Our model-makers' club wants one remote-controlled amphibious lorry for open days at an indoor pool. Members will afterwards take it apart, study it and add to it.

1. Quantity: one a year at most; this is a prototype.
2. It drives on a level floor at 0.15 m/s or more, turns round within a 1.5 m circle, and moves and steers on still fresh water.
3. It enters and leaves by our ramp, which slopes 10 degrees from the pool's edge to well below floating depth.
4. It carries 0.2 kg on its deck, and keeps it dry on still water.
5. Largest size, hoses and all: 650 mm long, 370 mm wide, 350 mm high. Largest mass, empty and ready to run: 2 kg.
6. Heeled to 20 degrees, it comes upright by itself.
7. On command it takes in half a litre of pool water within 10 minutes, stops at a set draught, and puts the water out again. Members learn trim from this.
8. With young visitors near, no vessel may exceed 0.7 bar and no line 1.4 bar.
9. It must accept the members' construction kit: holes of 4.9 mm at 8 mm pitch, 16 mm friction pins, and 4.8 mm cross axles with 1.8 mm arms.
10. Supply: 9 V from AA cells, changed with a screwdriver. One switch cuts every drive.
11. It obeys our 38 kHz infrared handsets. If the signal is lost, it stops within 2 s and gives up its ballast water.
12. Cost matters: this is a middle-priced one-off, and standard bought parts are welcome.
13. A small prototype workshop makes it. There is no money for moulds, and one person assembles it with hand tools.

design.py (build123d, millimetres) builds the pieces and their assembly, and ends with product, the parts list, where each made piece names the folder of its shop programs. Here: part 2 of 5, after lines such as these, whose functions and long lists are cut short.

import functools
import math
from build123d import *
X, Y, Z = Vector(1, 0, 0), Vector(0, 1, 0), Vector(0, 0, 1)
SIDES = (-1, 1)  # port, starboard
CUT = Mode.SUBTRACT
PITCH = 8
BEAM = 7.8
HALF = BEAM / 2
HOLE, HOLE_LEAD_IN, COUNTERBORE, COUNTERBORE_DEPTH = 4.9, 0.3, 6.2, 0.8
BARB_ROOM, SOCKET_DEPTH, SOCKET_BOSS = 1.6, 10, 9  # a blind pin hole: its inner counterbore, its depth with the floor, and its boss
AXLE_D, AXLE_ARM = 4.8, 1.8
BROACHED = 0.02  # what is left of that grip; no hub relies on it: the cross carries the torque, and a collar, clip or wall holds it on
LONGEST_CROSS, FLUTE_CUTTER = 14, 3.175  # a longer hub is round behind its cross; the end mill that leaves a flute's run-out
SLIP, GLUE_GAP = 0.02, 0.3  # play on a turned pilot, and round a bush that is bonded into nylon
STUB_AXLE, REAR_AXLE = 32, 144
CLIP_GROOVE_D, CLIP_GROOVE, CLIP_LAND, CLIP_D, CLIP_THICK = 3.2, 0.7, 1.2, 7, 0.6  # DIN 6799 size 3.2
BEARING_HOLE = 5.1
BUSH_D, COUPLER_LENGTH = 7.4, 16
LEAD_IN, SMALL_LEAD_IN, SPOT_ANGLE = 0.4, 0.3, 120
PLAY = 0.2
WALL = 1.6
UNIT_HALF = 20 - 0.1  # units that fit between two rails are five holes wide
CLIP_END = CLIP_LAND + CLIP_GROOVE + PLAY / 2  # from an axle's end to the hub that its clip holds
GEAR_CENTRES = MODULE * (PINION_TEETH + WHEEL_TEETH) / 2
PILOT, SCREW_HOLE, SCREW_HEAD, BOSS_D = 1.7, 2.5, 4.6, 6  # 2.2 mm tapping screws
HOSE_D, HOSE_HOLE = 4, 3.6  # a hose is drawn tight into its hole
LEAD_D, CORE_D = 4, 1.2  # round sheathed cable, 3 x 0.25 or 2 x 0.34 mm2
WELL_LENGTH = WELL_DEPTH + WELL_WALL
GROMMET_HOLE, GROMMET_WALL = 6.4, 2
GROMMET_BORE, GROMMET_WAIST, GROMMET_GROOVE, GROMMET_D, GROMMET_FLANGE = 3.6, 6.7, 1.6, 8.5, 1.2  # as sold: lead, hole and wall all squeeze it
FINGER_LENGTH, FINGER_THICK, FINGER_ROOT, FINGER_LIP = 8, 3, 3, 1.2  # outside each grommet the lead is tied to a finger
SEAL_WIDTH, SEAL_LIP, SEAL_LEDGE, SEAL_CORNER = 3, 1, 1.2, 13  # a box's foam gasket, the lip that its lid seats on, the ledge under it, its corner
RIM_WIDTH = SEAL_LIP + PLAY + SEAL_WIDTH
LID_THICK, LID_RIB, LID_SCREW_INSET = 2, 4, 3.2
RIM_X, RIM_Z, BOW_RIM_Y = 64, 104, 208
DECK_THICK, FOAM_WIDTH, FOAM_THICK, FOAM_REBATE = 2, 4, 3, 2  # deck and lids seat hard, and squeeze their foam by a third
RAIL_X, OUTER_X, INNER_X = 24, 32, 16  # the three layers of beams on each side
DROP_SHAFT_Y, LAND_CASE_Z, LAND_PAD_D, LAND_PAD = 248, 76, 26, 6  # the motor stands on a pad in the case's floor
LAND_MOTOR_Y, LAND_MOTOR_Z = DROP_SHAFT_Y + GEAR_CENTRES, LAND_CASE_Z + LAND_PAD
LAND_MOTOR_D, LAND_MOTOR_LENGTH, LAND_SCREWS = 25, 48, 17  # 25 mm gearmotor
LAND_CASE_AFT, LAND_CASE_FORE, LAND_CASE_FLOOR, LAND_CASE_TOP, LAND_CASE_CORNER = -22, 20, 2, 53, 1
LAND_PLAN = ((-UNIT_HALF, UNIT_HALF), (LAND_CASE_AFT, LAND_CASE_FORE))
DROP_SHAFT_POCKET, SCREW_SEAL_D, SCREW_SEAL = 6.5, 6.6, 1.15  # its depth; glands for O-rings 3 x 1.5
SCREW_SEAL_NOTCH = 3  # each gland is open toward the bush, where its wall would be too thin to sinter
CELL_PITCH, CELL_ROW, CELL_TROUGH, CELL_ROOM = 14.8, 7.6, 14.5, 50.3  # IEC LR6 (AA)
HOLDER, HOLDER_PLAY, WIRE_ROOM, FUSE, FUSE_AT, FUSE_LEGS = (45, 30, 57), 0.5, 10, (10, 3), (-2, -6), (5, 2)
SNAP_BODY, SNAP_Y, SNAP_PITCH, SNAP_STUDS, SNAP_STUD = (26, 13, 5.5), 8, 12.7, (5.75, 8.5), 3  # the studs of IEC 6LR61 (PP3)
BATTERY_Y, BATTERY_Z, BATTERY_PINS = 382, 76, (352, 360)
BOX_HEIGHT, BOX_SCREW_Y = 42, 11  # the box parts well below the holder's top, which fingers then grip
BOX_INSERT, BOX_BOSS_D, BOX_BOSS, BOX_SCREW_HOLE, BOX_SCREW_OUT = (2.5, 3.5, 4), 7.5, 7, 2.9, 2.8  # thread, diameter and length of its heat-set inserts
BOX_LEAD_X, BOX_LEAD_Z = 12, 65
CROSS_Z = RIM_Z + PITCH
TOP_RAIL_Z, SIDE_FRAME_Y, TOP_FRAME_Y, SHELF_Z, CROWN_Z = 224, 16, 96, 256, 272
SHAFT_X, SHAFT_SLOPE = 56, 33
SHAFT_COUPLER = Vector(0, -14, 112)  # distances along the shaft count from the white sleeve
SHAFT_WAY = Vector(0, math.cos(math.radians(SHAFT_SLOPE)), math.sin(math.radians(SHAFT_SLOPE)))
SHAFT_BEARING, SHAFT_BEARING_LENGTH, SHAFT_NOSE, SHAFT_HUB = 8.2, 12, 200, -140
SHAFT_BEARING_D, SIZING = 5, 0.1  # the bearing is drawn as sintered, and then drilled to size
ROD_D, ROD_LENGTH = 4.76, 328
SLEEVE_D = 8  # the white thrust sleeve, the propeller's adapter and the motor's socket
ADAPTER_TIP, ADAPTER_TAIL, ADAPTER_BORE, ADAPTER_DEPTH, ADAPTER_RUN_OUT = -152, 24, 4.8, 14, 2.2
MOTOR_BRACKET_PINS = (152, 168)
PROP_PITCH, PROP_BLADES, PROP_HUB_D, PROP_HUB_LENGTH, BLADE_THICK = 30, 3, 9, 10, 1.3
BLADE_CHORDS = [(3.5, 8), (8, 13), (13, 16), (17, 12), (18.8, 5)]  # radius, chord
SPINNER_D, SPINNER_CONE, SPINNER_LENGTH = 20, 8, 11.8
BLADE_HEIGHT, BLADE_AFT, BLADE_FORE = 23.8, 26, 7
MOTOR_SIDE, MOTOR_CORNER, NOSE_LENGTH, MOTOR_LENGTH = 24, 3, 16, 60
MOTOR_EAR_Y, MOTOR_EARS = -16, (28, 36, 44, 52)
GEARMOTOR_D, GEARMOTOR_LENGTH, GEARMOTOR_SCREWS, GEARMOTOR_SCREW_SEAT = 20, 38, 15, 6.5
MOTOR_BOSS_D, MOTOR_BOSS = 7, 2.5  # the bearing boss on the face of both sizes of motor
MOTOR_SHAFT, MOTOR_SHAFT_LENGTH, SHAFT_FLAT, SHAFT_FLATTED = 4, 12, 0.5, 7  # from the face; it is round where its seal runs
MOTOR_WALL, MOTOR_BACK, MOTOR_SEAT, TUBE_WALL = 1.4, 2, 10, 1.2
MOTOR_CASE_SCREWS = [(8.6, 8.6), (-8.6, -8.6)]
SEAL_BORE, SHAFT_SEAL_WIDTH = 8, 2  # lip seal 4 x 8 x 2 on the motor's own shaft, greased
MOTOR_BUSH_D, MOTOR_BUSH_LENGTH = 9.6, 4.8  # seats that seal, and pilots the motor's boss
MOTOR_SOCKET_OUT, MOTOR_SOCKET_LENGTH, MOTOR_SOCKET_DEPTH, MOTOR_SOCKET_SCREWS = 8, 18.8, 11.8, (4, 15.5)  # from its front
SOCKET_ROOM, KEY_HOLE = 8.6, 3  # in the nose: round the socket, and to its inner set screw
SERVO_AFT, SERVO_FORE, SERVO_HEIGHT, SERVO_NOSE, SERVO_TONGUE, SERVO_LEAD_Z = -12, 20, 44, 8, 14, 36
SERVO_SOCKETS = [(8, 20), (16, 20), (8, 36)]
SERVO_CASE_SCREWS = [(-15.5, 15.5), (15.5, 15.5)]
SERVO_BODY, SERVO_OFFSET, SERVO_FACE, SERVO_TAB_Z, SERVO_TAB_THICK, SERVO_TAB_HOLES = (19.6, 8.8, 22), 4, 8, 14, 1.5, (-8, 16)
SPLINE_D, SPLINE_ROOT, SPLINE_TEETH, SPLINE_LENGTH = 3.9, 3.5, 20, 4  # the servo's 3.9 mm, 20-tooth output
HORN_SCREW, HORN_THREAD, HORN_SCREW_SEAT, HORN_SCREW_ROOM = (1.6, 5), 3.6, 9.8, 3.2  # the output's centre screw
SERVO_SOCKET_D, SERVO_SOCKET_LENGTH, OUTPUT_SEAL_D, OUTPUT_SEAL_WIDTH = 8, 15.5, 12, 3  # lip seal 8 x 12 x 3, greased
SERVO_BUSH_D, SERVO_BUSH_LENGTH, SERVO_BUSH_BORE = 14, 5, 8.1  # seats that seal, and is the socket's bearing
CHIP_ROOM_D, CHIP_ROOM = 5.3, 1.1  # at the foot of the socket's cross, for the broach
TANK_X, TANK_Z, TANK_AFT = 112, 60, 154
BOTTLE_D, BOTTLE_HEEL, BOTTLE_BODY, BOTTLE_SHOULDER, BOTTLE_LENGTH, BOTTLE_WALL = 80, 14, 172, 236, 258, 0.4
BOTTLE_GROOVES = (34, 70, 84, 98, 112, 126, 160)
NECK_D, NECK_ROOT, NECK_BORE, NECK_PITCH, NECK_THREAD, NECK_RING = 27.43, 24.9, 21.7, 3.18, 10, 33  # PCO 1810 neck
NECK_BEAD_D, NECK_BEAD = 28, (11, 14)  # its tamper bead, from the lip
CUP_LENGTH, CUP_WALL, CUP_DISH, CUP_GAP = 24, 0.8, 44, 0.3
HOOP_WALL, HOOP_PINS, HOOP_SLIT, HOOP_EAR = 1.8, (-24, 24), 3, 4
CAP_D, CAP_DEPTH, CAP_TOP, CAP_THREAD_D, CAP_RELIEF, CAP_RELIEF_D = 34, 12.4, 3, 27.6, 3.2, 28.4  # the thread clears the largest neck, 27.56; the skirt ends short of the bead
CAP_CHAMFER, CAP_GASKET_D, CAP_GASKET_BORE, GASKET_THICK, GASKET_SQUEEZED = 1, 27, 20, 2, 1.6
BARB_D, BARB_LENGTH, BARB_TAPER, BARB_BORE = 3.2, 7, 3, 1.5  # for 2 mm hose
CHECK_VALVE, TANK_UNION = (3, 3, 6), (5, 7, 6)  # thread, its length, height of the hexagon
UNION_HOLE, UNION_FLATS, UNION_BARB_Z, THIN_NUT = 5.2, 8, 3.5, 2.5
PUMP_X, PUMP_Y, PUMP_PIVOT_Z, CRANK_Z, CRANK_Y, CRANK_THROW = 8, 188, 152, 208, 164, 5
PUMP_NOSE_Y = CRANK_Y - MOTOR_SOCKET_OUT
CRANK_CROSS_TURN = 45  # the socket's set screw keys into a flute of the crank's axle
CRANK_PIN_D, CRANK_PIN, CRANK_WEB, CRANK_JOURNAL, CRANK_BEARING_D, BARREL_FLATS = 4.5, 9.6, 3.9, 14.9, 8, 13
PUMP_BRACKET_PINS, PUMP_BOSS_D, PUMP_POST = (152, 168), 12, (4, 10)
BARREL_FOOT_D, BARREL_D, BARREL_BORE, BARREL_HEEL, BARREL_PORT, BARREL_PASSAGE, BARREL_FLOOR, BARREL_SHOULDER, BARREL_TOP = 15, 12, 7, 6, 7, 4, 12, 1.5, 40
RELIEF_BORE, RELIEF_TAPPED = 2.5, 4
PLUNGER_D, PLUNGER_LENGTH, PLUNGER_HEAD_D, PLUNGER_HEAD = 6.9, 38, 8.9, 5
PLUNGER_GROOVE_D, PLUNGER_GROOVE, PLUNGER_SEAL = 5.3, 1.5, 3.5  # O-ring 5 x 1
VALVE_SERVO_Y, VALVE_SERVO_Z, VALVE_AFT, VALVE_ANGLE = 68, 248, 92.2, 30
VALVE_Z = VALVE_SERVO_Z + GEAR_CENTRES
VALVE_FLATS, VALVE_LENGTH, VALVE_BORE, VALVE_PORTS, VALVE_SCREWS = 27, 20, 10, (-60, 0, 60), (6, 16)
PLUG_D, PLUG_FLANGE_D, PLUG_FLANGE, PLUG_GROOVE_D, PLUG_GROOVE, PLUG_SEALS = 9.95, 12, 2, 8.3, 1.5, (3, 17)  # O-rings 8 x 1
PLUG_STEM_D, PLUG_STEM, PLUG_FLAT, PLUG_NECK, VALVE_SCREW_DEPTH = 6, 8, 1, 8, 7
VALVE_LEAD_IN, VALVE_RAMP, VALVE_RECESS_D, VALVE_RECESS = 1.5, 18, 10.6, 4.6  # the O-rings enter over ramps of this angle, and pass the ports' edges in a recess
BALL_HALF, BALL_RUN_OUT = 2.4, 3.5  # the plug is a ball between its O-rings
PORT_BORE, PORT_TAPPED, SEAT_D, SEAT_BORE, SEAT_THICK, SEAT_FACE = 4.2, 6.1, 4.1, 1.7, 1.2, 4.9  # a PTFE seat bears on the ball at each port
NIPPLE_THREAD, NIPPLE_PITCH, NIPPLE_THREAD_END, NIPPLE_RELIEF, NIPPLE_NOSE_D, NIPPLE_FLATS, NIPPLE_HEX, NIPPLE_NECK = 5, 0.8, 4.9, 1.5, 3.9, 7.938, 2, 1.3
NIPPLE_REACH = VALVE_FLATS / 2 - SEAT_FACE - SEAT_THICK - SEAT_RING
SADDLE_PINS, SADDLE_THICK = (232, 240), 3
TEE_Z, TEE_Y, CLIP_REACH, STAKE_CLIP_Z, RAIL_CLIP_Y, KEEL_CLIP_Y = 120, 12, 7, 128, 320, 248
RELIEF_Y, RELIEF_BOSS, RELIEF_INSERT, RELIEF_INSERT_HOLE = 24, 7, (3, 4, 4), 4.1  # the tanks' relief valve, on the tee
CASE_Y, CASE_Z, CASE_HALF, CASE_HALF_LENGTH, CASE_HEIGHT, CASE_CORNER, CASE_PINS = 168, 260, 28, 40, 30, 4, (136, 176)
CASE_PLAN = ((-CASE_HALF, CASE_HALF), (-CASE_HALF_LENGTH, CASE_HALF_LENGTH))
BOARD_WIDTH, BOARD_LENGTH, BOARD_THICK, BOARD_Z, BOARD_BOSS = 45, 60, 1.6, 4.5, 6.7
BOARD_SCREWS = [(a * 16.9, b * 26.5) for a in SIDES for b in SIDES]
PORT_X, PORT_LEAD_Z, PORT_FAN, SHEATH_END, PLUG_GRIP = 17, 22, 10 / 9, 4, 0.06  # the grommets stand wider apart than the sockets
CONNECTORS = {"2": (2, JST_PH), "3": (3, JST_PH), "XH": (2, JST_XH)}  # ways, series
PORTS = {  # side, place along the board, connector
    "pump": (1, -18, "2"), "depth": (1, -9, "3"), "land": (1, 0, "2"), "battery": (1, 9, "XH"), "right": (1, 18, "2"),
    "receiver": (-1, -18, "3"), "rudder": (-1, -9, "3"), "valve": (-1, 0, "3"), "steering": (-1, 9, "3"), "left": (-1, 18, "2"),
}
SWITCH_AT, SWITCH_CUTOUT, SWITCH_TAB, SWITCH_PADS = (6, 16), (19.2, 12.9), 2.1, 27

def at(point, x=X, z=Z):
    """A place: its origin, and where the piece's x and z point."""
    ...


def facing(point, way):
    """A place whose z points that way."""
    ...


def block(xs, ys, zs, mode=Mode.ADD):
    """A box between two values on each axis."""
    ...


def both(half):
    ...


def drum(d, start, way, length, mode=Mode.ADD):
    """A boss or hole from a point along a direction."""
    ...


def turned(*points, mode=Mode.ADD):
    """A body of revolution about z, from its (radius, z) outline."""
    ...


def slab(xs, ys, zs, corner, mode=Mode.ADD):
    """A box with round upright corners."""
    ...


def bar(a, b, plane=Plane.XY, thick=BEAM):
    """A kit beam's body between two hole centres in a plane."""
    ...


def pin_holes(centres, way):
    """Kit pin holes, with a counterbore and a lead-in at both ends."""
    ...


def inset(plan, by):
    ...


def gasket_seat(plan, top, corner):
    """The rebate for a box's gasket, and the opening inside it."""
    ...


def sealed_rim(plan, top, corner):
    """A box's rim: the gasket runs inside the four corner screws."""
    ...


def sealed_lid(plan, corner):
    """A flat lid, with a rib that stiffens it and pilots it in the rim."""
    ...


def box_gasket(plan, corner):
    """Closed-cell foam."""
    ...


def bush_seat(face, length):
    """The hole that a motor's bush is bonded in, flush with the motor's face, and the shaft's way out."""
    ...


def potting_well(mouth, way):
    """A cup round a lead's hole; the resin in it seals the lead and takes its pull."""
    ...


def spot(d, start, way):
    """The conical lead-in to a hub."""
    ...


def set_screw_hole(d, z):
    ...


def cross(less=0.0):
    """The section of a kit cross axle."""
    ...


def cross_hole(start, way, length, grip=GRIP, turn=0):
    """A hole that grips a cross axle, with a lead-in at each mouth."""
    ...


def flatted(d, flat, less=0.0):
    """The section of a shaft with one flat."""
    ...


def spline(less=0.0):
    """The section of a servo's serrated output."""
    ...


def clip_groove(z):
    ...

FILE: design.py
def make_land_case():
    # A sealed cup for the land motor: a bush with the shaft's seal, an O-ring on each screw, and a blind bearing for the drop shaft
    pins = [(s * INNER_X, y, RIM_Z - LAND_MOTOR_Z) for s in SIDES for y in both(2 * PITCH)]
    under_bearing = (0, -GEAR_CENTRES, -LAND_PAD)
    with BuildPart() as part:
        slab(*LAND_PLAN, (-LAND_PAD, LAND_CASE_TOP), LAND_CASE_CORNER)
        block(*inset(LAND_PLAN, WALL), (LAND_CASE_FLOOR - LAND_PAD, LAND_CASE_TOP), CUT)
        drum(LAND_PAD_D, (0, 0, 0), -Z, LAND_PAD)
        for x, y, z in pins:
            block((math.copysign(UNIT_HALF - SOCKET_DEPTH, x), math.copysign(UNIT_HALF - 1, x)), (y - 4.5 if y < 0 else y + 3, y + 4.5 if y < 0 else y - 4.5), (z - 4.5, z + 4.5))
        pin_holes(pins, X)
        sealed_rim(LAND_PLAN, LAND_CASE_TOP, LAND_CASE_CORNER)
        block(both(BEARING_HOLE / 2 + WALL), (LAND_CASE_AFT, -(LAND_MOTOR_D + PLAY) / 2), (-LAND_PAD, DROP_SHAFT_POCKET + WALL - LAND_PAD))
        block(both(BEARING_HOLE / 2 + WALL), (LAND_CASE_AFT, 0), (-LAND_PAD, 0))
        drum(BEARING_HOLE, under_bearing, Z, DROP_SHAFT_POCKET, CUT)
        with Locations(under_bearing):
            Cone(BEARING_HOLE / 2 + LEAD_IN, BEARING_HOLE / 2, LEAD_IN, align=(Align.CENTER, Align.CENTER, Align.MIN), mode=CUT)
        bush_seat(0, LAND_PAD)
        for x in both(LAND_SCREWS / 2):
            drum(3.4, (x, 0, 0), -Z, LAND_PAD, CUT)
            drum(SCREW_SEAL_D, (x, 0, 0), -Z, SCREW_SEAL, CUT)
        block(both(LAND_SCREWS / 2), both(SCREW_SEAL_NOTCH / 2), (-SCREW_SEAL, 0), CUT)
    return part.part


LAND_WELL = ((0, 0, WELL_LENGTH), Z)


def make_land_lid():
    with BuildPart() as part:
        sealed_lid(LAND_PLAN, LAND_CASE_CORNER)
        potting_well(*LAND_WELL)
    return part.part


def make_land_gasket():
    return box_gasket(LAND_PLAN, SEAL_CORNER)


def gearmotor(d, length, screws, thread):
    """A bought gearmotor, its front face at z = 0: bearing boss, gearbox, can and two terminals."""
    bore, boss = MOTOR_SHAFT / 2 + 0.05, MOTOR_BOSS_D / 2
    with BuildPart() as part:
        turned((bore, -MOTOR_BOSS), (boss, -MOTOR_BOSS), (boss, 0), (d / 2, 0), (d / 2, 0.4 * length), (d / 2 - 0.3, 0.4 * length), (d / 2 - 0.3, length), (0, length), (0, 6), (bore, 6))
        for s in SIDES:
            drum(thread, (s * screws / 2, 0, 0), Z, 5, CUT)
            block((s * 2, s * 2.5), both(1), (length, length + 2))
    return part.part


def make_motor_shaft():
    plain = MOTOR_SHAFT_LENGTH - SHAFT_FLATTED
    with BuildPart() as part:
        drum(MOTOR_SHAFT, (0, 0, -plain), Z, plain + 5.9)
        extrude(flatted(MOTOR_SHAFT, SHAFT_FLAT), amount=-MOTOR_SHAFT_LENGTH)
    return part.part


def make_land_motor():
    return gearmotor(LAND_MOTOR_D, LAND_MOTOR_LENGTH, LAND_SCREWS, 3)


# ---------------------------------------------------------------- motor and servo units

def make_gearmotor():
    return gearmotor(GEARMOTOR_D, GEARMOTOR_LENGTH, GEARMOTOR_SCREWS, 2)


def seal_bush(d, length, seat_d, seat_depth, bore_d):
    """A lip seal's seat with its shoulder, true to the bore behind it; the wet end is at z = 0."""
    r, seat, bore = d / 2, seat_d / 2, bore_d / 2
    with BuildPart() as part:
        turned((seat + SMALL_LEAD_IN, 0), (r, 0), (r, length), (bore + SMALL_LEAD_IN, length), (bore, length - SMALL_LEAD_IN), (bore, seat_depth), (seat, seat_depth), (seat, SMALL_LEAD_IN))
    return part.part


MOTOR_BUSH = (MOTOR_BUSH_D, MOTOR_BUSH_LENGTH, SEAL_BORE, SHAFT_SEAL_WIDTH, MOTOR_BOSS_D + SLIP)
SERVO_BUSH = (SERVO_BUSH_D, SERVO_BUSH_LENGTH, OUTPUT_SEAL_D, OUTPUT_SEAL_WIDTH, SERVO_BUSH_BORE)


def make_motor_bush():
    return seal_bush(*MOTOR_BUSH)


def make_servo_bush():
    return seal_bush(*SERVO_BUSH)


def make_motor_nose():
    """Cored from behind, round the socket's and the screws' tubes. The hole for the key also drains it."""
    inside = MOTOR_SIDE - 2 * WALL
    seats = {**{point: 3 for point in MOTOR_CASE_SCREWS}, **{(x, 0): GEARMOTOR_SCREW_SEAT for x in both(GEARMOTOR_SCREWS / 2)}}
    with BuildPart() as part:
        slab(both(MOTOR_SIDE / 2), both(MOTOR_SIDE / 2), (0, NOSE_LENGTH), MOTOR_CORNER)
        chamfer(part.edges().group_by(Axis.Z)[0], 0.6)
        with BuildSketch(Plane.XY.offset(WALL)):
            RectangleRounded(inside, inside, MOTOR_CORNER - WALL)
            Circle((MOTOR_BUSH_D + GLUE_GAP) / 2 + TUBE_WALL, mode=CUT)
            Rectangle(KEY_HOLE + 2 * TUBE_WALL, inside, align=(Align.CENTER, Align.MAX), mode=CUT)
            with Locations(*seats):
                Circle(SCREW_HEAD / 2 + TUBE_WALL, mode=CUT)
        extrude(amount=NOSE_LENGTH, mode=CUT)
        bush_seat(NOSE_LENGTH, NOSE_LENGTH)
        drum(KEY_HOLE, (0, 0, MOTOR_SOCKET_SCREWS[1] - MOTOR_SOCKET_OUT), -Y, MOTOR_SIDE / 2, CUT)
        for (x, y), seat in seats.items():
            drum(SCREW_HOLE, (x, y, 0), Z, NOSE_LENGTH, CUT)
            drum(SCREW_HEAD, (x, y, 0), Z, NOSE_LENGTH - seat, CUT)
    return part.part


MOTOR_WELL = ((0, 0, MOTOR_LENGTH - MOTOR_BACK + WELL_LENGTH), Z)


def make_motor_case():
    with BuildPart() as part:
        slab(both(MOTOR_SIDE / 2), both(MOTOR_SIDE / 2), (NOSE_LENGTH, MOTOR_LENGTH), MOTOR_CORNER)
        fillet(part.edges().group_by(Axis.Z)[-1], 2)
        for s in SIDES:
            block((s * PITCH - HALF, s * PITCH + HALF), (MOTOR_EAR_Y - HALF, 3 - MOTOR_SIDE / 2), (MOTOR_EARS[0] - 4.5, MOTOR_EARS[-1] + 4.5))
            pin_holes([(s * PITCH, MOTOR_EAR_Y, z) for z in MOTOR_EARS], X)
        drum(GEARMOTOR_D + 2 * PLAY, (0, 0, NOSE_LENGTH), Z, MOTOR_LENGTH - NOSE_LENGTH - MOTOR_BACK, CUT)
        slab(both(MOTOR_SIDE / 2 - MOTOR_WALL), both(MOTOR_SIDE / 2 - MOTOR_WALL), (NOSE_LENGTH + MOTOR_SEAT, MOTOR_LENGTH - MOTOR_BACK), MOTOR_CORNER - MOTOR_WALL, CUT)
        potting_well(*MOTOR_WELL)
        for x, y in MOTOR_CASE_SCREWS:
            drum(PILOT, (x, y, NOSE_LENGTH), Z, 8, CUT)
    return part.part


def drive_socket(d, length):
    r = d / 2
    turned((0, 0), (r - LEAD_IN, 0), (r, LEAD_IN), (r, length - LEAD_IN), (r - LEAD_IN, length), (0, length))


def make_motor_socket():
    """A rigid coupling: one set screw on the motor's flat, and one on the shaft or axle in front."""
    with BuildPart() as part:
        drive_socket(SLEEVE_D, MOTOR_SOCKET_LENGTH)
        drum(MOTOR_SHAFT + SLIP, (0, 0, 0), Z, MOTOR_SOCKET_LENGTH, CUT)
        drum(HOLE, (0, 0, 0), Z, MOTOR_SOCKET_DEPTH, CUT)
        spot(HOLE + 2 * LEAD_IN, (0, 0, 0), Z)
        spot(HOLE, (0, 0, MOTOR_SOCKET_LENGTH), -Z)
        for z in MOTOR_SOCKET_SCREWS:
            set_screw_hole(SLEEVE_D, z)
    return part.part


SPLINE_GRIPPED = SPLINE_LENGTH + SERVO_SOCKET_LENGTH - SERVO_NOSE - SERVO_FACE


def make_servo_socket():
    """Turned, so the seal's lip has a smooth, tight track. It takes a cross axle in front and the servo's spline behind; the centre screw, set in silicone, keeps it on."""
    with BuildPart() as part:
        drive_socket(SERVO_SOCKET_D, SERVO_SOCKET_LENGTH)
        extrude(cross(BROACHED), amount=PITCH, mode=CUT)
        spot(AXLE_D + PLAY, (0, 0, 0), Z)
        drum(CHIP_ROOM_D, (0, 0, PITCH), -Z, CHIP_ROOM, CUT)
        drum(HORN_SCREW_ROOM, (0, 0, 0), Z, HORN_SCREW_SEAT, CUT)
        drum(HORN_SCREW[0] + PLAY, (0, 0, 0), Z, SERVO_SOCKET_LENGTH, CUT)
        extrude(Pos(0, 0, SERVO_SOCKET_LENGTH) * spline(BROACHED), amount=-SPLINE_GRIPPED, mode=CUT)
    return part.part


def make_servo():
    """It lies along y, midway between the case's pin sockets."""
    long, wide, high = SERVO_BODY
    with BuildPart() as part:
        block(both(wide / 2), (SERVO_OFFSET - long / 2, SERVO_OFFSET + long / 2), (SERVO_FACE, SERVO_FACE + high))
        block(both(wide / 2), (SERVO_TAB_HOLES[0] - 2, SERVO_TAB_HOLES[1] + 2), (SERVO_TAB_Z, SERVO_TAB_Z + SERVO_TAB_THICK))
        drum(SPLINE_D + 0.1, (0, 0, SERVO_FACE), Z, 5, CUT)
        for y in SERVO_TAB_HOLES:
            drum(2.3, (0, y, SERVO_TAB_Z), Z, SERVO_TAB_THICK, CUT)
    return part.part


def make_servo_output():
    with BuildPart() as part:
        drum(SPLINE_D, (0, 0, SERVO_FACE), Z, 4.9)
        extrude(Pos(0, 0, SERVO_FACE) * spline(), amount=-SPLINE_LENGTH)
        drum(HORN_SCREW[0], (0, 0, SERVO_FACE - SPLINE_LENGTH), Z, HORN_THREAD, CUT)
    return part.part


def servo_tongue(more, mode):
    """The nose's round tongue, which keys it to the case."""
    with BuildSketch(Plane.XZ.offset(-SERVO_AFT)) as outline:
        with Locations((0, 1)):
            Circle(SERVO_TONGUE / 2 + more)
    extrude(outline.sketch, amount=-WALL, mode=mode)


def make_servo_nose():
    """A shallow tray, with a boss for the seal's bush and a post for each of the servo's tabs."""
    plan, floor, hole = (both(UNIT_HALF), (SERVO_AFT, SERVO_FORE)), WALL - SERVO_NOSE, SERVO_BUSH_D + GLUE_GAP
    with BuildPart() as part:
        slab(*plan, (-SERVO_NOSE, 0), 2)
        chamfer(part.edges().group_by(Axis.Z)[0], 0.6)
        block(*inset(plan, WALL), (floor, 0), CUT)
        servo_tongue(0, Mode.ADD)
        drum(hole + 2 * WALL, (0, 0, -SERVO_NOSE), Z, SERVO_BUSH_LENGTH + WALL)
        for y, wall in zip(SERVO_TAB_HOLES, plan[1]):
            block(both(3), (y - math.copysign(1.9, y), wall), (floor, 0))
            block(both(3), (y - math.copysign(1.9, y), y + math.copysign(2.1, y)), (0, SERVO_TAB_Z))
            drum(PILOT, (0, y, SERVO_TAB_Z), -Z, 6.5, CUT)
        block(both(3), (SERVO_AFT, SERVO_TAB_HOLES[0]), (0, SERVO_TONGUE / 2))
        drum(hole, (0, 0, -SERVO_NOSE), Z, SERVO_BUSH_LENGTH, CUT)
        drum(SERVO_SOCKET_D + 1, (0, 0, -SERVO_NOSE), Z, SERVO_NOSE, CUT)
        for x, y in SERVO_CASE_SCREWS:
            block((x - math.copysign(SCREW_HEAD / 2 + TUBE_WALL, x), math.copysign(UNIT_HALF - WALL, x)), (y - SCREW_HEAD / 2 - TUBE_WALL, SERVO_FORE - WALL), (floor, 0))
            drum(SCREW_HOLE, (x, y, 0), -Z, SERVO_NOSE, CUT)
            drum(SCREW_HEAD, (x, y, -3), -Z, SERVO_NOSE, CUT)
    return part.part


SERVO_WELL = ((0, SERVO_FORE, SERVO_LEAD_Z), Y)


def make_servo_case():
    inside, boss = UNIT_HALF - WALL, SOCKET_BOSS / 2
    with BuildPart() as part:
        slab(both(UNIT_HALF), (SERVO_AFT, SERVO_FORE), (0, SERVO_HEIGHT), 2)
        fillet(part.edges().group_by(Axis.Z)[-1], 1.5)
        block(both(inside), (SERVO_AFT + WALL, SERVO_FORE - WALL), (0, SERVO_HEIGHT - WALL), CUT)
        for s in SIDES:
            for y, z in SERVO_SOCKETS:
                block((s * (UNIT_HALF - SOCKET_DEPTH), s * inside), (y - boss, min(y + boss, SERVO_FORE - WALL)), (z - boss, z + boss))
            pin_holes([(s * INNER_X, y, z) for y, z in SERVO_SOCKETS], X)
        for x, y in SERVO_CASE_SCREWS:
            block((x - math.copysign(BOSS_D / 2, x), math.copysign(inside, x)), (y - BOSS_D / 2, SERVO_FORE - WALL), (0, 10))
            drum(PILOT, (x, y, 0), Z, 8, CUT)
        servo_tongue(PLAY, CUT)
        potting_well(*SERVO_WELL)
    return part.part


# ---------------------------------------------------------------- propeller shafts and rudder

def on_shaft(side, distance, above=0):
    """A point on a propeller shaft, or square above it."""
    return SHAFT_COUPLER + X * side * SHAFT_X + SHAFT_WAY * distance + X.cross(SHAFT_WAY) * above


def make_shaft_bracket():
    """A foot on the stern rim with a sloping plain bearing."""
    start = on_shaft(0, SHAFT_BEARING) - Z * CROSS_Z
    with BuildPart() as part:
        bar((-PITCH, 0), (PITCH, 0))
        block(both(HALF), both(HALF), (0, PITCH))
        drum(PITCH + 1, start, SHAFT_WAY, SHAFT_BEARING_LENGTH)
        drum(SHAFT_BEARING_D - SIZING, start - SHAFT_WAY, SHAFT_WAY, SHAFT_BEARING_LENGTH + 6, CUT)
        pin_holes([(x, 0, 0) for x in both(PITCH)], Z)
    return part.part


def make_propeller_shaft():
    with BuildPart() as part:
        drum(ROD_D, (0, 0, 0), Z, ROD_LENGTH)
    return part.part


ADAPTER_LENGTH = ADAPTER_TAIL + COUPLER_LENGTH
ADAPTER_SCREW = ADAPTER_LENGTH - COUPLER_LENGTH / 2
FLUTE_END = ADAPTER_TAIL - PLAY - FLUTE_CUTTER / 2  # the centre of a flute's round end


def make_propeller_adapter():
    """The black head on the shaft's end; its tail is a kit cross for spinner and propeller, grooved for their clip."""
    r, tail = SLEEVE_D / 2, AXLE_D / 2
    with BuildPart() as part:
        turned((0, 0), (tail, 0), (tail, ADAPTER_TAIL), (r, ADAPTER_TAIL), (r, ADAPTER_LENGTH - LEAD_IN), (r - LEAD_IN, ADAPTER_LENGTH), (0, ADAPTER_LENGTH))
        for s in SIDES:
            with BuildSketch(Plane.XZ.offset(s * AXLE_ARM / 2)):
                with GridLocations(AXLE_ARM + FLUTE_CUTTER, 0, 2, 1):
                    SlotCenterToCenter(2 * FLUTE_END, FLUTE_CUTTER, rotation=90)
            extrude(amount=s * r, mode=CUT)
        clip_groove(CLIP_LAND)
        drum(ADAPTER_BORE, (0, 0, ADAPTER_LENGTH), -Z, ADAPTER_DEPTH, CUT)
        spot(ADAPTER_BORE + 2 * LEAD_IN, (0, 0, ADAPTER_LENGTH), -Z)
        set_screw_hole(SLEEVE_D, ADAPTER_SCREW)
    return part.part


def motor_ears(side):
    return [on_shaft(side, SHAFT_NOSE + z, MOTOR_EAR_Y) for z in (MOTOR_EARS[0], MOTOR_EARS[-1])]


def make_motor_bracket():
    """A bent beam from the top rail to the motor's ears; the origin is its first hole."""
    holes = [(y - MOTOR_BRACKET_PINS[0], 0) for y in MOTOR_BRACKET_PINS] + [(p.Y - MOTOR_BRACKET_PINS[0], p.Z - TOP_RAIL_Z) for p in motor_ears(0)]
    with BuildPart() as part:
        for a, b in zip(holes, holes[1:]):
            bar(a, b)
        pin_holes([(*hole, 0) for hole in holes], Z)
    return part.part


def propeller(hand):
    with BuildPart() as blade:
        for radius, chord in BLADE_CHORDS:
            with BuildSketch(Plane.YZ.offset(radius)):
                with Locations((0, PROP_HUB_LENGTH / 2)):
                    SlotOverall(chord, BLADE_THICK, rotation=hand * math.degrees(math.atan(PROP_PITCH / (2 * math.pi * radius))))
        loft()
    r = PROP_HUB_D / 2
    with BuildPart() as part:
        turned((0, 0), (r - 1, 0), (r, 1), (r, PROP_HUB_LENGTH), (0, PROP_HUB_LENGTH))
        with PolarLocations(0, PROP_BLADES):
            add(blade.part)
        cross_hole((0, 0, 0), Z, PROP_HUB_LENGTH)
    return part.part


def make_left_propeller():
    return propeller(-1)


def make_right_propeller():
    return propeller(1)


def make_spinner():
    """The white cone ahead of each propeller."""
    with BuildPart() as part:
        with BuildSketch(Plane.XZ):
            with BuildLine():
                Polyline((BUSH_D / 2, SPINNER_CONE), (BUSH_D / 2, SPINNER_LENGTH), (0, SPINNER_LENGTH), (0, 0), (PROP_HUB_D / 2, 0), (SPINNER_D / 2, 1), (SPINNER_D / 2, 2.2))
                RadiusArc((SPINNER_D / 2, 2.2), (BUSH_D / 2, SPINNER_CONE), -SPINNER_D / 2)
            make_face()
        revolve(axis=Axis.Z)
        cross_hole((0, 0, 0), Z, SPINNER_LENGTH - ADAPTER_RUN_OUT)
        drum(AXLE_D + PLAY, (0, 0, SPINNER_LENGTH), -Z, ADAPTER_RUN_OUT, CUT)
    return part.part

def make_rudder_blade():
    with BuildPart() as part:
        with BuildSketch(Plane.YZ) as outline:
            Polygon((BLADE_FORE, 0), (BLADE_FORE, BLADE_HEIGHT), (8 - BLADE_AFT, BLADE_HEIGHT), (-BLADE_AFT, BLADE_HEIGHT - 10), (-BLADE_AFT, -PITCH), (-6, -PITCH), (-6, 0), align=None)
            fillet(outline.vertices(), 3)
        extrude(amount=1, both=True)
        drum(BUSH_D, (0, 0, 0), Z, BLADE_HEIGHT)
        drum(HOLE, (-1, -2 * PITCH, BLADE_HEIGHT / 2), X, 2, CUT)
        cross_hole((0, 0, 0), Z, BLADE_HEIGHT)
    return part.part


# ---------------------------------------------------------------- tanks, pump and valve

def make_bottle():
    """A one-litre PET bottle for fizzy drinks, base at z = 0."""
    def flask(wall):
        r, neck = BOTTLE_D / 2 - wall, (NECK_BORE if wall else NECK_ROOT) / 2
        side = [(r, BOTTLE_HEEL), *[p for z in BOTTLE_GROOVES for p in ((r, z - 3), (r - 1.5, z), (r, z + 3))], (r, BOTTLE_BODY)]
        with BuildSketch(Plane.XZ) as outline:
            with BuildLine():
                Polyline((neck, BOTTLE_SHOULDER), (neck, BOTTLE_LENGTH), (0, BOTTLE_LENGTH), (0, wall), (BOTTLE_D / 2 - BOTTLE_HEEL, wall))
                RadiusArc((BOTTLE_D / 2 - BOTTLE_HEEL, wall), side[0], wall - BOTTLE_HEEL)
                Polyline(*side)
                TangentArc(side[-1], (neck, BOTTLE_SHOULDER), tangent=(0, 1))
            make_face()
        return outline.sketch
    with BuildPart() as part:
        revolve(flask(0), axis=Axis.Z)
        drum(NECK_D, (0, 0, BOTTLE_LENGTH), -Z, NECK_THREAD)
        drum(NECK_BEAD_D, (0, 0, BOTTLE_LENGTH - NECK_BEAD[0]), -Z, NECK_BEAD[1] - NECK_BEAD[0])
        drum(NECK_RING, (0, 0, BOTTLE_SHOULDER + 1), Z, 1.5)
        revolve(flask(BOTTLE_WALL), axis=Axis.Z, mode=CUT)
    return part.part


def make_tank_cup():
    """The blue cup on a bottle's base."""
    def cup(more):
        r, flat = BOTTLE_D / 2 + more, BOTTLE_D / 2 - BOTTLE_HEEL
        with BuildSketch(Plane.XZ) as outline:
            with BuildLine():
                Polyline((r, BOTTLE_HEEL), (r, CUP_LENGTH), (0, CUP_LENGTH), (0, -more), (flat, -more))
                RadiusArc((flat, -more), (r, BOTTLE_HEEL), -BOTTLE_HEEL - more)
            make_face()
        return outline.sketch
    with BuildPart() as part:
        revolve(cup(CUP_GAP + CUP_WALL), axis=Axis.Z)
        with Locations((0, 0, -CUP_WALL - PLAY)):
            Torus(CUP_DISH / 2, CUP_WALL)
        revolve(cup(CUP_GAP), axis=Axis.Z, mode=CUT)
    return part.part


HOOP_SCREW_Y = -BOTTLE_D / 2 - HOOP_WALL - 3.6


def make_tank_hoop():
    """A slit clamp round the bottle, with a bar that pins under a cross beam and a leg down its outer side."""
    r, top = BOTTLE_D / 2 + HOOP_WALL, RIM_Z - TANK_Z
    leg = r - HALF + 0.5
    with BuildPart() as part:
        Cylinder(r, BEAM)
        block((HOOP_PINS[0] - 5, leg + HALF), (top - HALF, top + HALF), both(HALF))
        block((HOOP_PINS[0] - 5, HOOP_PINS[0] + 5), (top - 2 * PITCH, top), both(HALF))
        bar((leg, -4), (leg, top))
        block(both(HOOP_SLIT / 2 + HOOP_EAR), (HOOP_SCREW_Y - 3.5, 2 - r), both(HALF))
        Cylinder(BOTTLE_D / 2 + 0.02, BEAM, mode=CUT)
        block(both(HOOP_SLIT / 2), (-2 * r, 0), both(HALF), CUT)
        drum(3.4, (-PITCH, HOOP_SCREW_Y, 0), X, 2 * PITCH, CUT)
        pin_holes([(x, top, 0) for x in HOOP_PINS], Y)
        pin_holes([(leg, top - k * PITCH, 0) for k in range(3)], Z)
    return part.part


def make_tank_cap():
    """Screws on the PCO 1810 neck, and carries the hose's union. Its mouth is at z = 0."""
    r, top, relief = CAP_D / 2, CAP_DEPTH + CAP_TOP, CAP_DEPTH - CAP_RELIEF
    with BuildPart() as part:
        turned((CAP_THREAD_D / 2, 0), (r, 0), (r, top - CAP_CHAMFER), (r - CAP_CHAMFER, top), (0, top), (0, CAP_DEPTH), (CAP_RELIEF_D / 2, CAP_DEPTH), (CAP_RELIEF_D / 2, relief), (CAP_THREAD_D / 2, relief))
        drum(UNION_HOLE, (0, 0, top), -Z, CAP_TOP, CUT)
    return part.part


def make_cap_gasket():
    with BuildPart() as part:
        drum(CAP_GASKET_D, (0, 0, 0), Z, GASKET_THICK)
        drum(CAP_GASKET_BORE, (0, 0, 0), Z, GASKET_THICK, CUT)
    return part.part


def barb(neck):
    with BuildPart() as part:
        turned((BARB_BORE / 2, 0), (neck, 0), (neck, BARB_LENGTH - BARB_TAPER), (max(BARB_D / 2, neck + 0.3), BARB_LENGTH - BARB_TAPER), (neck - 0.1, BARB_LENGTH), (BARB_BORE / 2, BARB_LENGTH))
    return part.part


def fitting(d, length, body):
    """A bought fitting with a barb for 2 mm hose; the thread points to -z."""
    with BuildPart() as part:
        drum(d, (0, 0, 0), -Z, length)
        with BuildSketch():
            RegularPolygon(d / 2 + 1, 6, major_radius=False)
        extrude(amount=body)
        with Locations((0, 0, body)):
            add(barb(1.2))
        drum(BARB_BORE, (0, 0, -length), Z, length + body, CUT)
    return part.part


def make_hose_nipple():
    """Screws home on its hexagon; its plain nose then squeezes the seat ring."""
    nose, thread = NIPPLE_NOSE_D / 2, NIPPLE_THREAD / 2
    with BuildPart() as part:
        turned((0, 0), (nose, 0), (nose, -NIPPLE_RELIEF), (thread, -NIPPLE_RELIEF), (thread, thread - nose - NIPPLE_THREAD_END), (nose, -NIPPLE_THREAD_END), (nose, -NIPPLE_REACH), (0, -NIPPLE_REACH))
        with BuildSketch():
            RegularPolygon(NIPPLE_FLATS / 2, 6, major_radius=False)
        extrude(amount=NIPPLE_HEX)
        with Locations((0, 0, NIPPLE_HEX)):
            add(barb(NIPPLE_NECK))
        drum(BARB_BORE, (0, 0, -NIPPLE_REACH), Z, NIPPLE_REACH + NIPPLE_HEX, CUT)
    return part.part


def make_valve_seat():
    with BuildPart() as part:
        drum(SEAT_D, (0, 0, 0), Z, SEAT_THICK)
        drum(SEAT_BORE, (0, 0, 0), Z, SEAT_THICK, CUT)
    return part.part


def make_tank_union():
    """A bought bulkhead elbow with a barb on each side of the wall; the thread points to -z."""
    d, length, body = TANK_UNION
    with BuildPart() as part:
        drum(d, (0, 0, 0), -Z, length)
        with BuildSketch():
            RegularPolygon(UNION_FLATS / 2, 6, major_radius=False, rotation=30)
        extrude(amount=body)
        with Locations(facing((0, 0, -length), -Z), facing((UNION_FLATS / 2, 0, UNION_BARB_Z), X)):
            add(barb(1.2))
        drum(BARB_BORE, (0, 0, -length), Z, length + UNION_BARB_Z + 1, CUT)
        drum(BARB_BORE, (0, 0, UNION_BARB_Z), X, UNION_FLATS / 2, CUT)
    return part.part


def make_check_valve():
    return fitting(*CHECK_VALVE)


TEE_HUB, TEE_END = Y * TEE_Y, Y * RELIEF_Y
FROM_VALVE, TO_LEFT, TO_RIGHT = TEE_BARBS = [(TEE_HUB, Z), (TEE_HUB, -X), (TEE_END, Y)]


def make_hose_tee():
    """Splits the water between the two tanks, and carries their relief valve in a bonded insert; pins to the right upright."""
    with BuildPart() as part:
        block(both(HALF), (-HALF, RELIEF_Y + HALF), both(HALF))
        block((0, RELIEF_BOSS), (RELIEF_Y - HALF, RELIEF_Y + HALF), both(HALF))
        bar((0, 0), (0, PITCH), Plane.YZ)
        pin_holes([(0, 0, 0), (0, 0, PITCH)], X)
        for root, way in TEE_BARBS:
            with Locations(facing(root + way * HALF, way)):
                add(barb(1.45))
        for root, way in TEE_BARBS:
            drum(BARB_BORE, TEE_HUB - way, way, (root - TEE_HUB).length + HALF + BARB_LENGTH + 1, CUT)
        drum(BARB_BORE, TEE_END - X, X, RELIEF_BOSS + 1, CUT)
        drum(RELIEF_INSERT_HOLE, TEE_END + X * RELIEF_BOSS, -X, RELIEF_INSERT[2], CUT)
    return part.part


def make_hose_clip():
    """Two pin holes, and an eye that grips a hose across the end."""
    with BuildPart() as part:
        bar((-PITCH, 0), (0, 0))
        block((0, CLIP_REACH), both(HALF), both(HALF))
        drum(BEAM, (CLIP_REACH, -HALF, 0), Y, BEAM)
        drum(HOSE_HOLE, (CLIP_REACH, -HALF, 0), Y, BEAM, CUT)
        pin_holes([(-PITCH, 0, 0), (0, 0, 0)], Z)
    return part.part


def make_pump_barrel():
    """Rocks on a pivot along y; both check valves and the guard valve seal on flats, and open into cross holes under the bore."""
    foot, r, bore = BARREL_FOOT_D / 2, BARREL_D / 2, BARREL_BORE / 2
    with BuildPart() as part:
        turned((0, -BARREL_HEEL), (foot, -BARREL_HEEL), (foot, BARREL_FLOOR), (r, BARREL_FLOOR + BARREL_SHOULDER), (r, BARREL_TOP), (bore + LEAD_IN, BARREL_TOP), (bore, BARREL_TOP - 1), (bore, BARREL_FLOOR), (0, BARREL_FLOOR))
        for s in SIDES:
            block((s * BARREL_FLATS / 2, s * foot), both(foot), (-BARREL_HEEL, BARREL_TOP), CUT)
        block(both(foot), (BARREL_FLATS / 2, foot), (-BARREL_HEEL, BARREL_TOP), CUT)
        drum(BEARING_HOLE, (0, -foot, 0), Y, 2 * foot, CUT)
        drum(RELIEF_BORE, (0, 0, BARREL_PORT), Y, foot, CUT)
        drum(CHECK_VALVE[0], (0, BARREL_FLATS / 2, BARREL_PORT), -Y, RELIEF_TAPPED, CUT)
        drum(CHECK_VALVE[0], (-foot, 0, BARREL_PORT), X, 2 * foot, CUT)
        drum(BARREL_PASSAGE, (0, 0, BARREL_PORT), Z, BARREL_FLOOR - BARREL_PORT, CUT)
    return part.part


def make_plunger():
    """Piston and rod in one; the origin is its eye."""
    r, seal, groove = PLUNGER_D / 2, PLUNGER_SEAL - PLUNGER_LENGTH, PLUNGER_GROOVE / 2
    with BuildPart() as part:
        turned((0, -PLUNGER_LENGTH), (r - LEAD_IN, -PLUNGER_LENGTH), (r, LEAD_IN - PLUNGER_LENGTH), (r, seal - groove), (PLUNGER_GROOVE_D / 2, seal - groove), (PLUNGER_GROOVE_D / 2, seal + groove), (r, seal + groove),
               (r, -PLUNGER_HEAD), (PLUNGER_HEAD_D / 2, -PLUNGER_HEAD), (PLUNGER_HEAD_D / 2, PLUNGER_HEAD), (0, PLUNGER_HEAD))
        drum(HOLE, (0, -PLUNGER_HEAD_D / 2, 0), Y, PLUNGER_HEAD_D, CUT)
    return part.part


def make_crank():
    """Its journal runs in the pump bracket, greased, so the motor gives only torque."""
    r = (CRANK_BEARING_D - PLAY) / 2
    with BuildPart() as part:
        turned((0, 0), (r - LEAD_IN, 0), (r, LEAD_IN), (r, CRANK_JOURNAL), (0, CRANK_JOURNAL))
        with BuildSketch(Plane.XY.offset(CRANK_JOURNAL)):
            with Locations((0, CRANK_THROW / 2)):
                SlotCenterToCenter(CRANK_THROW, CRANK_BEARING_D + 2, rotation=90)
        extrude(amount=CRANK_WEB)
        drum(CRANK_PIN_D, (0, CRANK_THROW, CRANK_JOURNAL + CRANK_WEB), Z, CRANK_PIN)
        cross_hole((0, 0, 0), Z, CRANK_JOURNAL + CRANK_WEB, turn=CRANK_CROSS_TURN)
    return part.part


PUMP_EARS = [PUMP_NOSE_Y - z for z in MOTOR_EARS[::3]]
PIVOT_END = PUMP_Y + BARREL_FLATS / 2 + PLAY + CLIP_END  # the pivot axle's forward end
PIVOT_SEAT = (PIVOT_END - STUB_AXLE + CLIP_END + PLAY, PUMP_Y - BARREL_FOOT_D / 2 - PLAY)


def make_pump_bracket():
    """One frame for the crank's bearing, the barrel's pivot and the motor's left ear; it pins to both top frames. The origin is on the centreline, at the crank's height."""
    aft, fore, top = CRANK_Y + PLAY, CRANK_Y + CRANK_JOURNAL + PLAY / 2, TOP_RAIL_Z - CRANK_Z
    level, pivot, ear_x = (top - HALF, top + HALF), PUMP_PIVOT_Z - CRANK_Z, PUMP_X - 2 * PITCH
    with BuildPart() as part:
        block(both(UNIT_HALF), (aft, PUMP_BRACKET_PINS[1] + HALF), level)
        for s in SIDES:
            block((s * (INNER_X - HALF), s * UNIT_HALF), (PUMP_BRACKET_PINS[0] - HALF, aft), level)
        block((ear_x - HALF, ear_x + HALF), (PUMP_EARS[1] - HALF, aft), level)
        block((-INNER_X, ear_x), (PUMP_BRACKET_PINS[0] - HALF, aft), level)
        block((PUMP_X - PUMP_POST[0] / 2, PUMP_X + PUMP_POST[0] / 2), (fore - PUMP_POST[1], fore), (pivot, 0))
        block((PUMP_X - PUMP_POST[0] / 2, PUMP_X + PUMP_POST[0] / 2), (aft, fore), (0, top))
        drum(PUMP_BOSS_D, (PUMP_X, aft, 0), Y, fore - aft)
        drum(CRANK_BEARING_D, (PUMP_X, aft, 0), Y, fore - aft, CUT)
        with Locations(facing((PUMP_X, fore, 0), -Y)):
            Cone(CRANK_BEARING_D / 2 + LEAD_IN, CRANK_BEARING_D / 2, LEAD_IN, align=(Align.CENTER, Align.CENTER, Align.MIN), mode=CUT)
        drum(PITCH, (PUMP_X, PIVOT_SEAT[0], pivot), Y, PIVOT_SEAT[1] - PIVOT_SEAT[0])
        cross_hole((PUMP_X, PIVOT_SEAT[0], pivot), Y, PIVOT_SEAT[1] - PIVOT_SEAT[0])
        pin_holes([*[(s * INNER_X, y, top) for s in SIDES for y in PUMP_BRACKET_PINS], *[(ear_x, y, top) for y in PUMP_EARS]], X)
    return part.part


def port_way(angle):
    """A valve port's direction in the valve's own coordinates, whose y points up."""
    return Vector(math.sin(math.radians(angle)), math.cos(math.radians(angle)), 0)


def valve_bore():
    """The (radius, z) corners of the valve's bore, from its mouth inward: the lead-in, then the recess at the ports."""
    r, recess, slope = VALVE_BORE / 2, VALVE_RECESS_D / 2, math.tan(math.radians(VALVE_RAMP))
    (aft, fore), ramp = (VALVE_LENGTH / 2 + z for z in both(VALVE_RECESS / 2)), (recess - r) / slope
    return [(r + VALVE_LEAD_IN * slope, VALVE_LENGTH), (r, VALVE_LENGTH - VALVE_LEAD_IN), (r, fore + ramp), (recess, fore), (recess, aft), (r, aft - ramp)]


def make_valve_body():
    """Three ports 60 degrees apart: pump, tanks, drain. Each is tapped, and below that plain for its seat and ring."""
    r, flat = VALVE_BORE / 2, VALVE_FLATS / 2
    with BuildPart() as part:
        with BuildSketch():
            RegularPolygon(flat, 6, major_radius=False)
        extrude(amount=VALVE_LENGTH)
        turned((0, VALVE_LENGTH), *valve_bore(), (r, 0), (0, 0), mode=CUT)
        for angle in VALVE_PORTS:
            mouth = port_way(angle) * flat + Z * VALVE_LENGTH / 2
            drum(NIPPLE_THREAD, mouth, -port_way(angle), PORT_TAPPED, CUT)
            drum(PORT_BORE, mouth, -port_way(angle), flat - r + 1, CUT)
        for z in VALVE_SCREWS:
            drum(PILOT, (0, -flat, z), Y, VALVE_SCREW_DEPTH, CUT)
    return part.part


BALL_FOOT = math.sqrt((PLUG_D / 2) ** 2 - BALL_HALF ** 2)  # the ball's radius at its ends


def make_valve_plug():
    """Two holes meet in the middle of its ball, between two O-rings: they join the tank port to one neighbour or the other."""
    r, stem, groove, top = PLUG_D / 2, PLUG_STEM_D / 2, PLUG_GROOVE / 2, VALVE_LENGTH + PLAY / 2
    middle, end = VALVE_LENGTH / 2, -PLUG_NECK - PLUG_STEM
    aft, fore = ([(r, z - groove), (PLUG_GROOVE_D / 2, z - groove), (PLUG_GROOVE_D / 2, z + groove), (r, z + groove)] for z in PLUG_SEALS)
    with BuildPart() as part:
        with BuildSketch(Plane.XZ):
            with BuildLine():
                Polyline((BALL_FOOT, middle + BALL_HALF), (r, middle + BALL_RUN_OUT), *fore, (r, top), (PLUG_FLANGE_D / 2, top), (PLUG_FLANGE_D / 2, top + PLUG_FLANGE), (0, top + PLUG_FLANGE),
                         (0, end), (stem - LEAD_IN, end), (stem, end + LEAD_IN), (stem, -PLUG_NECK), (r - LEAD_IN, -PLUG_NECK), (r, LEAD_IN - PLUG_NECK), *aft, (r, middle - BALL_RUN_OUT), (BALL_FOOT, middle - BALL_HALF))
                ThreePointArc((BALL_FOOT, middle - BALL_HALF), (r, middle), (BALL_FOOT, middle + BALL_HALF))
            make_face()
        revolve(axis=Axis.Z)
        for angle in both(VALVE_ANGLE):
            drum(BARB_BORE, port_way(angle) * r + Z * middle, -port_way(angle), r, CUT)
        block(both(stem), (stem - PLUG_FLAT, stem), (end, -PLUG_NECK - PLAY), CUT)
    return part.part


PINION_BEARING = Vector(0, -PLUG_NECK, VALVE_FLATS / 2 - GEAR_CENTRES)  # its mouth, in the saddle
BEARING_RUN_OUT = 2  # room for the drill's point behind it, open toward the valve


def make_valve_saddle():
    """Carries the valve and the pinion's bearing, and so sets the gears' centres; its lip keeps the plug in. The origin is under the valve's aft face."""
    seat, pins, lip = VALVE_Z - VALVE_FLATS / 2, TOP_FRAME_Y - VALVE_AFT, VALVE_LENGTH + PLUG_FLANGE + 2 * PLAY
    with BuildPart() as part:
        block(both(PITCH), (0, lip + SADDLE_THICK), (-SADDLE_THICK, 0))
        block(both(PITCH), (lip, lip + SADDLE_THICK), (0, VALVE_FLATS / 2))
        block(both(UNIT_HALF), (pins - HALF, pins + HALF), (-6, 0))
        block(both(5), (-PLUG_NECK, 0), (PINION_BEARING.Z - 5, PINION_BEARING.Z + 5))
        drum(HOLE, PINION_BEARING, Y, PLUG_NECK + BEARING_RUN_OUT, CUT)
        block(both(HOLE / 2), (0, BEARING_RUN_OUT), (PINION_BEARING.Z, 0), CUT)
        for s in SIDES:
            block((s * (INNER_X - HALF), s * UNIT_HALF), (pins - HALF, pins + HALF), (SADDLE_PINS[0] - seat - HALF, 0))
            pin_holes([(s * INNER_X, pins, z - seat) for z in SADDLE_PINS], X)
        for y in VALVE_SCREWS:
            drum(SCREW_HOLE, (0, y, 0), -Z, SADDLE_THICK, CUT)
            drum(SCREW_HEAD, (0, y, -SADDLE_THICK), -Z, PITCH, CUT)
    return part.part


# ---------------------------------------------------------------- supply, controller and sensors

BOX_ROOM = (both(HOLDER[0] / 2 + HOLDER_PLAY), both(HOLDER[1] / 2 + HOLDER_PLAY))
BOX_PLAN, BOX_FLANGE = inset(BOX_ROOM, -WALL), inset(BOX_ROOM, -RIM_WIDTH)
BOX_SEAL_CORNER = SEAL_WIDTH + 1
HOLDER_TOP = WALL + HOLDER[2]
BOX_ROOF = HOLDER_TOP + WIRE_ROOM
BOX_SCREWS = [(a * (BOX_FLANGE[0][1] + BOX_SCREW_OUT), b * BOX_SCREW_Y) for a in SIDES for b in SIDES]
BOX_WELL = ((BOX_LEAD_X, BOX_ROOM[1][0] - WELL_LENGTH, BOX_LEAD_Z - BOX_HEIGHT), -Y)  # on the lid
CELLS = [(k * CELL_PITCH, s * CELL_ROW) for s in SIDES for k in (-1, 0, 1)]
CELL_Z = (HOLDER[2] - CELL_ROOM) / 2


def make_battery_box():
    pins = [(y - BATTERY_Y, RIM_Z - BATTERY_Z) for y in BATTERY_PINS]
    with BuildPart() as part:
        slab(*BOX_PLAN, (0, BOX_HEIGHT), 2)
        slab(*BOX_FLANGE, (BOX_HEIGHT - FOAM_REBATE - SEAL_LEDGE, BOX_HEIGHT), BOX_SEAL_CORNER + SEAL_LIP)
        for x, y in BOX_SCREWS:
            drum(BOX_BOSS_D, (x, y, BOX_HEIGHT), -Z, BOX_BOSS)
            block((math.copysign(BOX_PLAN[0][1], x), x), (y - BOX_BOSS_D / 2, y + BOX_BOSS_D / 2), (BOX_HEIGHT - BOX_BOSS, BOX_HEIGHT))
            drum(BOX_INSERT[1], (x, y, BOX_HEIGHT), -Z, BOX_INSERT[2] + 1.5, CUT)
        for s in SIDES:
            block((s * (INNER_X - HALF), s * UNIT_HALF), (pins[0][0] - HALF, BOX_PLAN[1][0] + 1), (pins[0][1] - 4.5, pins[0][1] + 4.5))
            pin_holes([(s * INNER_X, y, z) for y, z in pins], X)
        gasket_seat(BOX_FLANGE, BOX_HEIGHT, BOX_SEAL_CORNER)
        slab(*BOX_ROOM, (WALL, BOX_HEIGHT - FOAM_REBATE - SEAL_LEDGE), BOX_SEAL_CORNER - PLAY - SEAL_WIDTH, CUT)
    return part.part


def make_battery_lid():
    """A deep cap; two posts under its roof keep the holder down, and leave room for the snap, the fuse and their slack wires."""
    roof = BOX_ROOF - BOX_HEIGHT
    with BuildPart() as part:
        slab(*BOX_FLANGE, (0, LID_THICK), BOX_SEAL_CORNER + SEAL_LIP)
        slab(*inset(BOX_ROOM, -SEAL_LEDGE), (0, roof + LID_THICK), 2)
        for x, y in BOX_SCREWS:
            drum(BOX_BOSS_D, (x, y, 0), Z, LID_THICK)
            block((math.copysign(BOX_PLAN[0][1], x), x), (y - BOX_BOSS_D / 2, y + BOX_BOSS_D / 2), (0, LID_THICK))
            drum(BOX_SCREW_HOLE, (x, y, 0), Z, LID_THICK, CUT)
        block(*BOX_ROOM, (0, roof), CUT)
        potting_well(*BOX_WELL)
        for s in SIDES:
            drum(HOLE, (s * 19, s * 11, roof), -Z, WIRE_ROOM - HOLDER_PLAY)
    return part.part


def make_battery_gasket():
    return box_gasket(BOX_FLANGE, BOX_SEAL_CORNER)


def make_cell_holder():
    """Six AA cells in series, three on each face, and two studs on top."""
    with BuildPart() as part:
        block(both(HOLDER[0] / 2), both(HOLDER[1] / 2), (0, HOLDER[2]))
        for x, y in CELLS:
            drum(CELL_TROUGH, (x, y, CELL_Z), Z, CELL_ROOM, CUT)
        for s in SIDES:
            block(both(HOLDER[0] / 2), (s * CELL_ROW, s * HOLDER[1]), (CELL_Z, CELL_Z + CELL_ROOM), CUT)
        for x, d in zip(both(SNAP_PITCH / 2), SNAP_STUDS):
            drum(d, (x, SNAP_Y, HOLDER[2]), Z, SNAP_STUD)
    return part.part


def make_battery_snap():
    long, wide, high = SNAP_BODY
    with BuildPart() as part:
        with BuildSketch():
            SlotOverall(long, wide)
        extrude(amount=high)
        for x, d in zip(both(SNAP_PITCH / 2), SNAP_STUDS):
            drum(d - PLUG_GRIP, (x, 0, 0), Z, SNAP_STUD + PLAY, CUT)
    return part.part


def make_battery_fuse():
    d, thick = FUSE
    with BuildPart() as part:
        drum(d, (0, 0, 0), Z, thick)
        for y in both(FUSE_LEGS[0] / 2):
            drum(0.6, (0, y, thick / 2), X, d / 2 + FUSE_LEGS[1])
    return part.part


def port_pins(kind):
    ways, (pitch, *_) = CONNECTORS[kind]
    return [(k - (ways - 1) / 2) * pitch for k in range(ways)]


def port_entry(side, y):
    """Where a lead leaves the controller's wall; y points up."""
    return at((side * CASE_HALF, y * PORT_FAN, PORT_LEAD_Z), Y * side, X * side)


def tie_finger():
    """Lies under a lead, clear of its grommet's flange; the lip keeps the tie on."""
    top, under = -LEAD_D / 2, -LEAD_D / 2 - FINGER_THICK
    with BuildPart() as part:
        block(both(LEAD_D / 2), (under, top), (0, FINGER_LENGTH))
        block(both(LEAD_D / 2), (under - 2, top), (0, FINGER_ROOT))
        block(both(LEAD_D / 2), (under - FINGER_LIP, top), (FINGER_LENGTH - FINGER_LIP, FINGER_LENGTH))
        drum(GROMMET_D + 2 * PLAY, (0, 0, 0), Z, GROMMET_FLANGE + PLAY, CUT)
    return part.part


def make_controller_case():
    """Closed all round: each lead is tied to a finger, comes in through a grommet, and is plugged in from above while the lid is off."""
    finger = tie_finger()
    with BuildPart() as part:
        slab(*CASE_PLAN, (0, CASE_HEIGHT), CASE_CORNER)
        slab(*inset(CASE_PLAN, WALL), (WALL, CASE_HEIGHT), CASE_CORNER - WALL, CUT)
        sealed_rim(CASE_PLAN, CASE_HEIGHT, CASE_CORNER)
        for side, y, _ in PORTS.values():
            entry = port_entry(side, y)
            drum(GROMMET_D + 2 * PLAY, entry.position, -X * side, GROMMET_WALL)
            drum(GROMMET_HOLE, entry.position, -X * side, GROMMET_WALL, CUT)
            with Locations(entry):
                add(finger)
        for s in SIDES:
            for y in CASE_PINS:
                block((s * (INNER_X - HALF), s * UNIT_HALF), (y - CASE_Y - 4.5, y - CASE_Y + 4.5), (SHELF_Z - CASE_Z - 4.5, 0))
        for x, y in BOARD_SCREWS:
            drum(BOSS_D - 0.4, (x, y, BOARD_Z), -Z, BOARD_BOSS)
            drum(PILOT, (x, y, BOARD_Z), -Z, BOARD_BOSS - SEAL_LEDGE, CUT)
        pin_holes([(s * INNER_X, y - CASE_Y, SHELF_Z - CASE_Z) for s in SIDES for y in CASE_PINS], X)
    return part.part


def make_controller_lid():
    with BuildPart() as part:
        sealed_lid(CASE_PLAN, CASE_CORNER)
        with Locations(SWITCH_AT):
            Box(*SWITCH_CUTOUT, 2 * LID_THICK, mode=CUT)
    return part.part


def make_controller_gasket():
    return box_gasket(CASE_PLAN, SEAL_CORNER)


def make_board():
    with BuildPart() as part:
        block(both(BOARD_WIDTH / 2), both(BOARD_LENGTH / 2), (0, BOARD_THICK))
        for x, y in BOARD_SCREWS:
            drum(2.7, (x, y, 0), Z, BOARD_THICK, CUT)
        for side, y, kind in PORTS.values():
            for pin in port_pins(kind):
                drum(CONNECTORS[kind][1][-1], (side * PORT_X, y + pin, 0), Z, BOARD_THICK, CUT)
    return part.part


def plug_nose(kind, more, mode):
    """The part of a plug that enters its socket, with the key on one side."""
    _, end, back, front, height, _, _ = CONNECTORS[kind][1]
    block((0.6 - back, front - 0.8), both(port_pins(kind)[-1] + end - 0.6 + more), (1.2, height), mode)
    block((front - 0.8, front), both(0.6), (1.2, height), mode)


def make_socket(kind):
    _, end, back, front, height, _, _ = CONNECTORS[kind][1]
    with BuildPart() as part:
        block((-back, front), both(port_pins(kind)[-1] + end), (0, height))
        plug_nose(kind, 0, CUT)
        for y in port_pins(kind):
            drum(0.6, (0, y, 0), -Z, 3.2)
    return part.part


def make_plug(kind):
    _, end, back, front, height, mated, _ = CONNECTORS[kind][1]
    with BuildPart() as part:
        plug_nose(kind, PLUG_GRIP / 2, Mode.ADD)
        block((-back, front), both(port_pins(kind)[-1] + end - 0.05), (height, mated))
    return part.part
